**Product**
A 96-well deep-well plate with round wells of 2 mL nominal size, filled to the brim.

**Who needs it and why**
- Laboratories that store, mix, spin and collect liquid samples by hand or on robots.
- They use a plate once and need it to fit equipment they already own.

**Must fit**
- ANSI/SLAS footprint: 127.76 x 85.48 mm, ±0.25 mm; short flange 2.41 mm high and at least 1.27 mm wide.
- ANSI/SLAS well grid: 9 mm pitch; A1 centred 14.38 mm from the left and 11.24 mm from the back.
- Sealing mats with round plugs, 8.5 mm across and 4 mm long; also heat-sealed foil and adhesive film.
- Centrifuge carriers with a pad 1.5 mm high under the wells.
- Adapters from below: only the wells and what joins them may enter a centred 111 x 75 mm field in the lowest 6 mm.

**Use**
- At least 1.6 mL usable per well under a mat.
- A pipette tip can collect the last drops.
- Spins at 4,000 x g with full wells of liquid up to 1.2 g/mL.
- Robots grip the long sides with 15 N.
- Plates stack without sliding off or touching a 0.1 mm film on the plate below.
- Liquid level visible from the side at the outer wells; front recognisable at a glance.

**Environment**
- Freezer at -80 °C; autoclave at 121 °C.
- Water, 70% ethanol and dilute bleach.
- Nothing in contact with the sample may contaminate it.

**Limits**
- Height: 50 mm at most.
- Empty mass: 120 g at most.

**Volume and cost**
- 500,000 plates a year.
- Factory cost aim: $1.50 a plate, bagged.

**Design reasoning**

## What the grid and the spin demand

The footprint, the 9 mm pitch and the 1.5 mm carrier pad are fixed. I can choose the bore, the depth, the body and how the load leaves it.

The worst load is the centrifuge. The wells hold 96 x 2 mL x 1.2 g/mL = 230 g. With a 108 g plate, 0.338 kg x 4,000 x 9.81 gives 13.3 kN. The gripper's 15 N is small, but it lands on a thin side wall.

## Getting 2 mL into a 9 mm square

**1. One body, not tubes in a frame.** Loose tubes would mean moulding and loading 48 million a year, which works against the cost aim. A single body also has no joint below the mouth that could leak.

**2. Neighbouring wells share a wall.** Separate 0.8 mm walls with 0.8 mm of mould steel between them leave a 6.6 mm bore. Even in a 50 mm plate that holds less than 1.6 mL. With shared walls the bore is 8.35 mm at the top, leaving 0.65 mm of plastic between wells just below the mouth. The bore tapers by 0.5 degrees a side, so the shared wall grows to 1.3 mm where the round floor begins.

**3. Round floors, 41.8 mm deep.** A round floor gathers the last drops under the tip. A 60-degree cone would do so too, but it loses about 0.15 mL and needs about 3 mm more height to win it back. The taper, round floor and mouth add up to 2.04 mL. Height follows: 41.8 mm of well, a 1.0 mm floor and the 1.5 mm pad make 44.3 mm.

**4. Mouths that lead a plug in.** Each mouth is 8.5 mm and narrows to the bore over 0.5 mm. An 8.5 mm plug enters the mouth size for size, then is squeezed by 0.15 mm. A 4 mm plug takes 0.22 mL from the top and leaves 1.82 mL.

**5. Raised rims for film and foil.** Each mouth has a rim 0.5 mm high with a flat crest 9.2 mm across. The sealing pressure falls on these crests, not on the whole deck. Neighbouring rims merge, with 0.5 mm of crest between mouths.

## Carrying 13.3 kN through the floors

**6. A flat under every dome.** A full dome would touch the pad at a point. Cutting 0.4 mm off its pole gives a flat 3.77 mm across, or 11.2 mm². Together the 96 flats offer 1,072 mm², so the average pressure is 13,300 / 1,072 = 12.4 MPa. They lie in one plane 1.5 mm above the base, where the pad meets them.

**7. Tube walls of 0.8 mm.** Pressure at the floor is at most 1,200 kg/m³ x 39,200 m/s² x 0.0418 m = 2.0 MPa. Hoop stress in an outer wall is 2.0 x 3.85 / 0.8 = 9.6 MPa, well below polypropylene's yield of about 30 MPa at room temperature.

**8. Hollows between the wells.** Left solid, the plastic between diagonal neighbours would be 4.4 mm thick at the top, against a 1.5 mm deck. It would add mass and set the cooling time. I core out 77 hollows from below. Tapered webs, 5.4 mm wide at the top, fill the sharp crevices where tubes meet.

## A skirt for nests, grippers and stacks

**9. A thin skirt, ribbed to the wells.** The skirt is 1.5 mm thick with 1.5 degrees of draft. Six ribs on each long side, 18 mm apart, tie it to the wells so that a gripper doesn't bow the whole side. Three more stand at each end. They taper from 1.4 mm at the deck to 0.65 mm at the foot. Below 6 mm they stay outside the 111 x 75 mm field. Small gussets and two half-height ribs complete the inside.

**10. A cored foot.** The flange has the standard height and R3.2 corners that lead it into a nest. Solid, the foot would be 2.6 to 3.0 mm wide and prone to sink. A groove 1 mm wide and 0.8 mm deep thins it and leaves a lip under the skirt to take weight straight down. Solid bridges cross the groove at the full-height ribs and the gates.

**11. Stacking on the ribs.** A recess under the foot drops 0.8 mm over the deck below, with 0.3 mm of play a side. The rib feet stop on that deck. The flats then sit 1.5 - 0.8 = 0.7 mm above it, which clears the 0.5 mm rims by 0.2 mm.

**12. Two notched corners.** Diagonal notches, 6.8 mm along each side, mark H1 and H12. They make the front differ from the back.

## Material and mould

**13. Natural medical polypropylene.** Polystyrene softens near 100 °C and fails the autoclave. Polycarbonate survives it, but at 1.2 g/cm³ this body would weigh about 144 g, over the limit, and the resin costs more. Unpigmented polypropylene is translucent, resists the listed liquids and adds no colourant.

**14. Injection moulding, straight pull.** Thermoforming would stretch each 81 mm² cell over about 1,050 mm² of well, some 13 times; a 5 mm sheet would end near 0.4 mm. At 500,000 a year a hardened injection mould is justified. It asks for draft on every tall face and no undercuts, so there are no slides.

**15. Ejectors between the wells.** The plastic shrinks onto 96 well pins, so that half of the mould must push it off. Eight 3 mm ejectors on the end margins give only 57 mm²; at an assumed 10 kN that is 177 MPa, which would punch through. Adding a 2.5 mm ejector on each of the 77 lands raises the area to 435 mm² and cuts the pressure to 23 MPa. Whether the warm deck bears that isn't shown: the real force and the deck's strength at ejection have to be worked out.

**16. Four gates under the foot.** One valve gate feeds each quarter. The gates stay off the wetted faces, rims and locating sides, and enter solid bridges. Their seats are 0.1 mm deep, which keeps the gate marks off the surface the plate stands on. Nothing needs trimming.

## Making it

- Plate: injection moulded in medical polypropylene, with polished and cooled well pins.
- Bought parts: none in the plate. Its bag is bought printed with the two warnings given under the weak spots. Mats, films and racks are separate supplies.

## From mould to bag

1. Mould the plate, eject it and let it cool flat.
2. Check footprint and flatness; leak-test the wells with air.
3. Stack five and bag them in a clean room, in the printed bag.

## Check against the brief

| Target | Verdict |
|---|---|
| Footprint, flange, grid | Met as drawn: 127.76 x 85.48 mm; flange 2.41 mm high and at least 1.7 mm wide from skirt to edge, radii included; A1 at 14.38 and 11.24 mm. Warp to be tested on first shots |
| 2 mL nominal | Met as drawn: 2.04 mL to the brim, a thin margin that the well pins' shrinkage allowance must protect |
| 1.6 mL under a mat | Met: 1.82 mL |
| Mat, foil and film seals | To be tested; the plug squeeze is 0.15 mm at the top of the bore |
| Last drops | To be tested; the floor is round |
| 4,000 x g on a pad | To be tested: 12.4 MPa average on the flats, more on the outer ones, whose share must first be worked out, with the bending of the domes round the flats |
| Underside field | Met as drawn: 111.1 x 75.1 mm at 6 mm up. Shrinkage could take the spare 0.1 mm; if first shots show it, the ribs must be cut back |
| 15 N grip | To be tested; estimated bow about 0.1 mm |
| Stacking over film | Met as drawn for films up to 110 x 74 mm: 0.2 mm over the rims, 0.1 mm over the film. Warp and sag could close that gap: both have to be worked out, and the recess made shallower if they do. Missed for larger films, which reach under the rib feet: before the mould is released, the largest film must be agreed with the buyer and the stack made to bear outside it, with the flange still at least 1.27 mm wide. A shoulder round the present deck won't do: play and edge radius take 0.6 mm a side before it bears, and the long flanges can spare only 1.7 - 1.27 = 0.4 mm. Deck, skirt and foot have to be worked out together |
| Visible level, marked front | Notches meet the second; level to be tested through skirt and well wall |
| -80 to 121 °C | To be tested, above all for drops when frozen and warp after autoclaving |
| Listed liquids, clean contact | Suitable material; extractables to be tested |
| Height | Met: 44.3 mm |
| Mass | Met: 108 g |
| $1.50 | Not costed: resin, machine time, mould, leak test and printed bag have yet to be priced; one moulding, cored sections, low-cost resin and no trimming serve it |

Weak spots, the first two with a remedy:

- On a carrier without a pad, the ribs limit the spin to an estimated 2,000 x g. Beyond that the plate could collapse and unbalance the rotor, so every bag is printed with a warning to spin the plate only on a 1.5 mm pad.
- Over a plug mat, a stacked plate stands on its flats and the recess no longer locates it. Plates under mats must stand singly, or in a rack that holds every flange, and a second warning on the bag says so. The buyer has still to be asked whether that limit on stacking will do.
- The steel cores between wells are about 39 mm tall and only 2.8 mm across at the waist near their tips. They will be hard to cool and easy to bend. This stays open: their bending and cooling must be worked out with the mould maker before release, and the hollows made shallower to shorten them if they fail.

The model doesn't yet have the bearing outside larger films: its stack still stands on the rib feet.

design.py (build123d, millimetres) builds the pieces and their assembly, and ends with product, the parts list, where each made piece names the folder of its shop programs. Its other words: bodies: what moves as one, the first standing still; order: each copy with the way it comes from, and how far; carries: the load of its use; yearly: how many are made in a year; spec: the ratings, loads, sizes and flows of such a product.

FILE: design.py
"""96-well deep-well plate with 2 mL round wells: one moulding in natural polypropylene."""
from math import radians, sqrt, tan

from build123d import *


# Flange: ANSI/SLAS 1 footprint, ANSI/SLAS 3 short flange
LENGTH, WIDTH, HEIGHT = 127.76, 85.48, 44.3
FLANGE_H, FLANGE_R = 2.41, 3.2
LIP, GROOVE_W = 0.8, 1  # a groove cores the foot, leaving a lip outside and one under the skirt
BRIDGE_W = 3  # solid foot across the groove, under each rib and at each gate
RECESS_H, STACK_PLAY = 0.8, 0.3  # takes the deck of the plate below, with this play a side

# Skirt and deck
DECK_L, DECK_W, DECK_R = 121.2, 79.7, 2.5
WALL, DRAFT, EDGE_R = 1.5, 1.5, 0.3
NOTCH, LEDGE_Z = 6.8, 34  # corners H1 and H12
EJECTOR_D, EJECTOR_X, EJECTOR_YS = 3, 57, (-18, 0, 18, 36)  # on the end margins
LAND_EJECTOR_D, EJECTOR_DEPTH = 2.5, 0.05  # one on each land between four wells

# Wells: ANSI/SLAS 4 grid, centred, so that A1 lies 14.38 and 11.24 from the edges
COLUMNS, ROWS, PITCH = 12, 8, 9
MOUTH_D, CREST_D, RIM_D = 8.5, 9.2, 9.8
RIM_H, RIM_R = 0.5, 1
BORE_D, LEAD_IN = 8.35, 0.5  # the mouth narrows to the bore over this depth; shared walls are 0.65 or more below it
WELL_DEPTH, WELL_DRAFT, WELL_WALL = 41.8, 0.5, 0.8  # 2.04 mL to the brim
FLAT_Z, FLAT_CUT = 1.5, 0.4  # each dome's pole is cut to a flat: it bears on a centrifuge carrier's pad, and clears a film in a stack
WEB_W, WEB_Z, WEB_DRAFT = 5.4, 3.5, 1  # the wall that two wells share, round at its lower end
DECK_Z, FLOOR_Z = HEIGHT - RIM_H, HEIGHT - WELL_DEPTH
H1_X, H1_Y = -(COLUMNS - 1) * PITCH / 2, -(ROWS - 1) * PITCH / 2

# Ribs inside the skirt
RIB_T, RIB_DRAFT = 1.4, 0.5  # at the deck
END_RIBS, END_RIB_PITCH = 3, 3 * PITCH
ROOT_W = 7.2  # a wider web, which an end rib meets squarely
GUSSET_T, GUSSET_Z = 0.9, 41
HALF_RIB_X, HALF_RIB_Z = PITCH / 2, 23
RELIEF, RELIEF_Z, RELIEF_R = (111.4, 75.4), 7, 1  # the ribs keep the SBS room of 111 x 75 clear round the domes

# Four valve gates under the foot, one to each quarter of the wells
GATE_X, GATE_Y = COLUMNS * PITCH / 4, (WIDTH + DECK_W + 2 * STACK_PLAY) / 4
GATE_SEAT_D, GATE_SEAT_DEPTH = 2.2, 0.1

WELLS = GridLocations(PITCH, PITCH, COLUMNS, ROWS).locations
GATES = GridLocations(2 * GATE_X, 2 * GATE_Y, 2, 2).locations
SIDE_RIB_XS = [H1_X + column * PITCH for column in range(1, COLUMNS, 2)]  # the even columns


def block(inset):
    """The drafted body with its two notches: the outside, or the room one wall further in."""
    with BuildPart() as body:
        with BuildSketch(Plane.XY.offset(RECESS_H)):
            RectangleRounded(DECK_L - 2 * inset, DECK_W - 2 * inset, DECK_R - inset)
        extrude(amount=DECK_Z - inset - RECESS_H)
        with BuildSketch(Plane.XY.offset(LEDGE_Z - inset)):
            with Locations((-DECK_L / 2, -DECK_W / 2), (DECK_L / 2, -DECK_W / 2)):
                side = NOTCH * sqrt(2) + 2 * inset
                Rectangle(side, side, rotation=45)
        extrude(amount=HEIGHT - LEDGE_Z, mode=Mode.SUBTRACT)
        draft(body.faces().filter_by(Axis.Z, reverse=True), Plane.XY.offset(DECK_Z), DRAFT)
    return body.part


def half_u(width, foot_z, taper):
    """Half of a tapered U that hangs from the foot of the lead-in: the section of wells, webs and gussets."""
    top_z = HEIGHT - LEAD_IN
    bowl_r = (width / 2 - (top_z - foot_z) * tan(radians(taper))) / tan(radians(45 - taper / 2))
    with BuildSketch(Plane.XZ) as half:
        with BuildLine():
            bowl = JernArc((0, foot_z), (1, 0), bowl_r, 90 - taper)
            Polyline(bowl @ 1, (width / 2, top_z), (0, top_z), bowl @ 0)
        make_face()
    return half.sketch


def bore():
    """The inside of a well: lead-in, taper and U-bottom."""
    with BuildPart() as room:
        revolve(half_u(BORE_D, FLOOR_Z, WELL_DRAFT), Axis.Z)
        with Locations((0, 0, HEIGHT - LEAD_IN / 2)):
            Cone(BORE_D / 2, MOUTH_D / 2, LEAD_IN)
    return room.part


def tube():
    """The outside of a well: its wall thickens round the dome, toward the flat."""
    with BuildPart() as body:
        revolve(half_u(BORE_D + 2 * WELL_WALL, FLAT_Z - FLAT_CUT, WELL_DRAFT), Axis.Z)
        split(bisect_by=Plane.XY.offset(FLAT_Z))
    return body.part.rotate(Axis.Z, 45)


def rim():
    """A low sealing rim with a flat crest and a rounded outside."""
    with BuildPart() as ring:
        with BuildSketch(Plane.XZ):
            with BuildLine():
                side = RadiusArc((CREST_D / 2, HEIGHT), (RIM_D / 2, DECK_Z), RIM_R)
                Polyline(side @ 1, (0, DECK_Z), (0, HEIGHT), side @ 0)
            make_face()
        revolve(axis=Axis.Z)
    return ring.part.rotate(Axis.Z, 45)


def web(width, foot_z, taper, length):
    """A tapered web along y that hangs from the deck, round at its lower end."""
    with BuildPart() as bar:
        extrude(half_u(width, foot_z, taper), length / 2, both=True)
        mirror(about=Plane.YZ)
    return bar.part


def rib(length):
    """A tapered rib along y, from the deck down to the stacking recess."""
    with BuildPart() as blade:
        with BuildSketch(Plane.XZ):
            with Locations((0, DECK_Z)):
                Trapezoid(RIB_T, DECK_Z - RECESS_H, 90 - RIB_DRAFT, rotation=180, align=(Align.CENTER, Align.MIN))
        extrude(amount=length / 2, both=True)
    return blade.part


def relief():
    """The room that the ribs leave round the domes."""
    with BuildPart() as room:
        with BuildSketch(Plane.XY.offset(RECESS_H)):
            Rectangle(*RELIEF)
        extrude(amount=RELIEF_Z - RECESS_H, taper=DRAFT)
        fillet(room.edges().group_by(Axis.Z)[-1], RELIEF_R)
    return room.part


def underside():
    """The hollow under the deck, round the wells and between the ribs."""
    with BuildPart() as root:
        extrude(half_u(ROOT_W, WEB_Z, WEB_DRAFT), PITCH / 2, both=True)
    with BuildPart() as room:
        add(block(WALL))
        # side ribs, whose feet rest on the deck below in a stack, and the half-height pair
        with GridLocations(0, ROWS * PITCH, 1, 2):
            with Locations([(x, 0) for x in SIDE_RIB_XS]):
                add(rib(PITCH), mode=Mode.SUBTRACT)
            with Locations((HALF_RIB_X, 0)):
                add(web(RIB_T, HALF_RIB_Z, RIB_DRAFT, PITCH), mode=Mode.SUBTRACT)
        # end ribs, between the rows
        with GridLocations((COLUMNS + 1) * PITCH, END_RIB_PITCH, 2, END_RIBS):
            add(rib(2 * PITCH), rotation=(0, 0, 90), mode=Mode.SUBTRACT)
        add(relief())
        # gussets under the deck, between each pair of columns
        with GridLocations(2 * PITCH, ROWS * PITCH, COLUMNS // 2, 2):
            add(web(GUSSET_T, GUSSET_Z, RIB_DRAFT, PITCH), mode=Mode.SUBTRACT)
        # shared walls and rib roots, which blunt the crevices between the tubes
        with GridLocations(PITCH, 0, COLUMNS, 1):
            add(web(WEB_W, WEB_Z, WEB_DRAFT, (ROWS - 1) * PITCH), mode=Mode.SUBTRACT)
        with GridLocations(0, PITCH, 1, ROWS):
            add(web(WEB_W, WEB_Z, WEB_DRAFT, (COLUMNS - 1) * PITCH), rotation=(0, 0, 90), mode=Mode.SUBTRACT)
        with PolarLocations(-H1_X, 2), GridLocations(0, END_RIB_PITCH, 1, END_RIBS):
            add(root.part, mode=Mode.SUBTRACT)
        with Locations(WELLS):
            add(tube(), mode=Mode.SUBTRACT)
        # stacking recess
        with BuildSketch(Plane.XY.offset(RECESS_H)):
            RectangleRounded(DECK_L + 2 * STACK_PLAY, DECK_W + 2 * STACK_PLAY, DECK_R + STACK_PLAY)
        extrude(amount=-RECESS_H, taper=-DRAFT)
    return room.part


def groove():
    """The groove under the flange, broken by its bridges."""
    with BuildPart() as room:
        for inset, taper, mode in ((LIP, DRAFT, Mode.ADD), (LIP + GROOVE_W, -DRAFT, Mode.SUBTRACT)):
            with BuildSketch():
                RectangleRounded(LENGTH - 2 * inset, WIDTH - 2 * inset, FLANGE_R - inset)
            extrude(amount=RECESS_H, taper=taper, mode=mode)
        with BuildSketch():
            with Locations([(x, 0) for x in (*SIDE_RIB_XS, -GATE_X, GATE_X)]):
                Rectangle(BRIDGE_W, WIDTH)
            with GridLocations(0, END_RIB_PITCH, 1, END_RIBS):
                Rectangle(LENGTH, BRIDGE_W)
        extrude(amount=RECESS_H, mode=Mode.SUBTRACT)
    return room.part


def make_plate():
    with BuildPart() as plate:
        with BuildSketch():
            RectangleRounded(LENGTH, WIDTH, FLANGE_R)
        extrude(amount=FLANGE_H, taper=DRAFT)
        add(block(0))
        fillet(plate.edges().filter_by_position(Axis.Z, FLANGE_H - EDGE_R, HEIGHT).filter_by(Plane.XY), EDGE_R)
        add(groove(), mode=Mode.SUBTRACT)
        # gate seats
        with BuildSketch():
            with Locations(GATES):
                Circle(GATE_SEAT_D / 2)
        extrude(amount=GATE_SEAT_DEPTH, mode=Mode.SUBTRACT)
        # ejector marks
        with BuildSketch(Plane.XY.offset(DECK_Z)):
            with Locations([(x, y) for x in (-EJECTOR_X, EJECTOR_X) for y in EJECTOR_YS]):
                Circle(EJECTOR_D / 2)
            with GridLocations(PITCH, PITCH, COLUMNS - 1, ROWS - 1):
                Circle(LAND_EJECTOR_D / 2)
        extrude(amount=-EJECTOR_DEPTH, mode=Mode.SUBTRACT)
        with Locations(WELLS):
            add(rim())
        add(underside(), mode=Mode.SUBTRACT)
        with Locations(WELLS):
            add(bore(), mode=Mode.SUBTRACT)
    return plate.part


if __name__ == "__main__":
    assembly = Compound(children=[
        Location() * make_plate(),  # Plate-1
    ])

SKIRT_GRIP = [0, -DECK_W / 2 - (DECK_Z - HEIGHT / 2) * tan(radians(DRAFT)), HEIGHT / 2]  # middle of the front wall
RIM_H1, FLOOR_H1 = [H1_X, H1_Y - MOUTH_D / 2, HEIGHT], [H1_X, H1_Y, FLOOR_Z]
EMPTY_N, FULL_N = 1.1, 3  # its weight: empty, and with the working volume in every well under a mat

product = {
    "name": "96-well deep-well plate, 2 mL round wells",
    "yearly": 500000,
    "pieces": {"Plate": {"folder": "plate", "material": "PP medical", "finish": "translucent white plastic"}},  # natural PP, unpigmented
    "bodies": {"plate": ["Plate-1"]},
    "order": [{"put": ["Plate-1"]}],
    "carries": [{"on": ["Plate-1"], "newtons": 50}],  # a mat being rolled in
    "spec": {
        "size": [LENGTH, WIDTH, HEIGHT],
        "grams": 108,
        "well_ml": {"nominal": 2, "brim": 2.04, "working": 1.8},  # working: the most under 4 mm mat plugs, or for freezing
        "mates": [["Plate-1", "SBS plate"], ["Plate-1", "wells 96"], ["Plate-1", "pitch 9"]],
        "wetted": ["Plate-1"],
        "meets": ["water", "ethanol", "bleach", "autoclave"],
        "range_c": [-80, 121],
        "rcf": 4000,
        "loads": [{"on": "Plate-1", "newtons": 20, "way": [0, 1, 0], "at": SKIRT_GRIP}],  # a robot's finger
        "acts": [
            {"act": "lift", "mate": "stack of plates", "from": 0, "to": 20, "grip": "Plate-1", "at": SKIRT_GRIP,
             "by": ["weight"], "curve": [[0, 0], [0.2, EMPTY_N], [20, EMPTY_N]], "source": "worked"},
            {"act": "plate in nest", "mate": "SBS nest", "from": 0, "to": 4, "grip": "Plate-1", "at": SKIRT_GRIP,
             "by": ["weight", "the nest's spring clip on the flange"],
             "curve": [[0, -EMPTY_N], [1.5, -EMPTY_N], [2.5, 4], [3.8, 2], [4, 8]], "source": "estimated"},
            {"act": "tips into the wells", "mate": "tip 1000", "from": 0, "to": WELL_DEPTH, "hold": "Plate-1", "at": FLOOR_H1,
             "by": ["the well's floor"], "curve": [[0, 0], [WELL_DEPTH - 0.3, 0], [WELL_DEPTH, 1]], "source": "estimated"},
            {"act": "press a row of mat plugs in", "mate": "96-plug sealing mat", "from": 0, "to": 4, "hold": "Plate-1", "at": RIM_H1,
             "by": ["the mat's plugs in the bores", "back pressure"],
             "curve": [[0, 0], [1, 30], [2, 25], [3.7, 30], [4, 50]], "source": "usual values"},
            {"act": "plate grip", "mate": "robot gripper", "from": 0, "to": 0.1, "grip": "Plate-1", "at": SKIRT_GRIP,
             "by": ["stiffness of the ribbed skirt"], "curve": [[0, 0], [0.1, 15]], "source": "usual force, worked travel"},
            {"act": "lift it full", "mate": "SBS nest", "from": 0, "to": 50, "grip": "Plate-1", "at": SKIRT_GRIP,
             "by": ["weight", "liquid in the wells"], "curve": [[0, 0], [0.2, FULL_N], [50, FULL_N]], "source": "worked"},
            {"act": "seat it in a centrifuge", "mate": f"SBS carrier with a {FLAT_Z} mm pad under the wells", "from": 0, "to": 20,
             "grip": "Plate-1", "at": SKIRT_GRIP, "by": ["weight", "liquid in the wells"],
             "curve": [[0, -FULL_N], [19.8, -FULL_N], [20, 0]], "source": "worked"},
            {"act": "seal peel", "mate": "sealing film", "from": 0, "to": COLUMNS * PITCH, "hold": "Plate-1", "at": RIM_H1,
             "by": ["adhesive"], "curve": [[0, 0], [4, 15], [PITCH, 10], [(COLUMNS - 1) * PITCH, 10], [COLUMNS * PITCH, 0]],
             "source": "usual values"},
        ],
    },
}
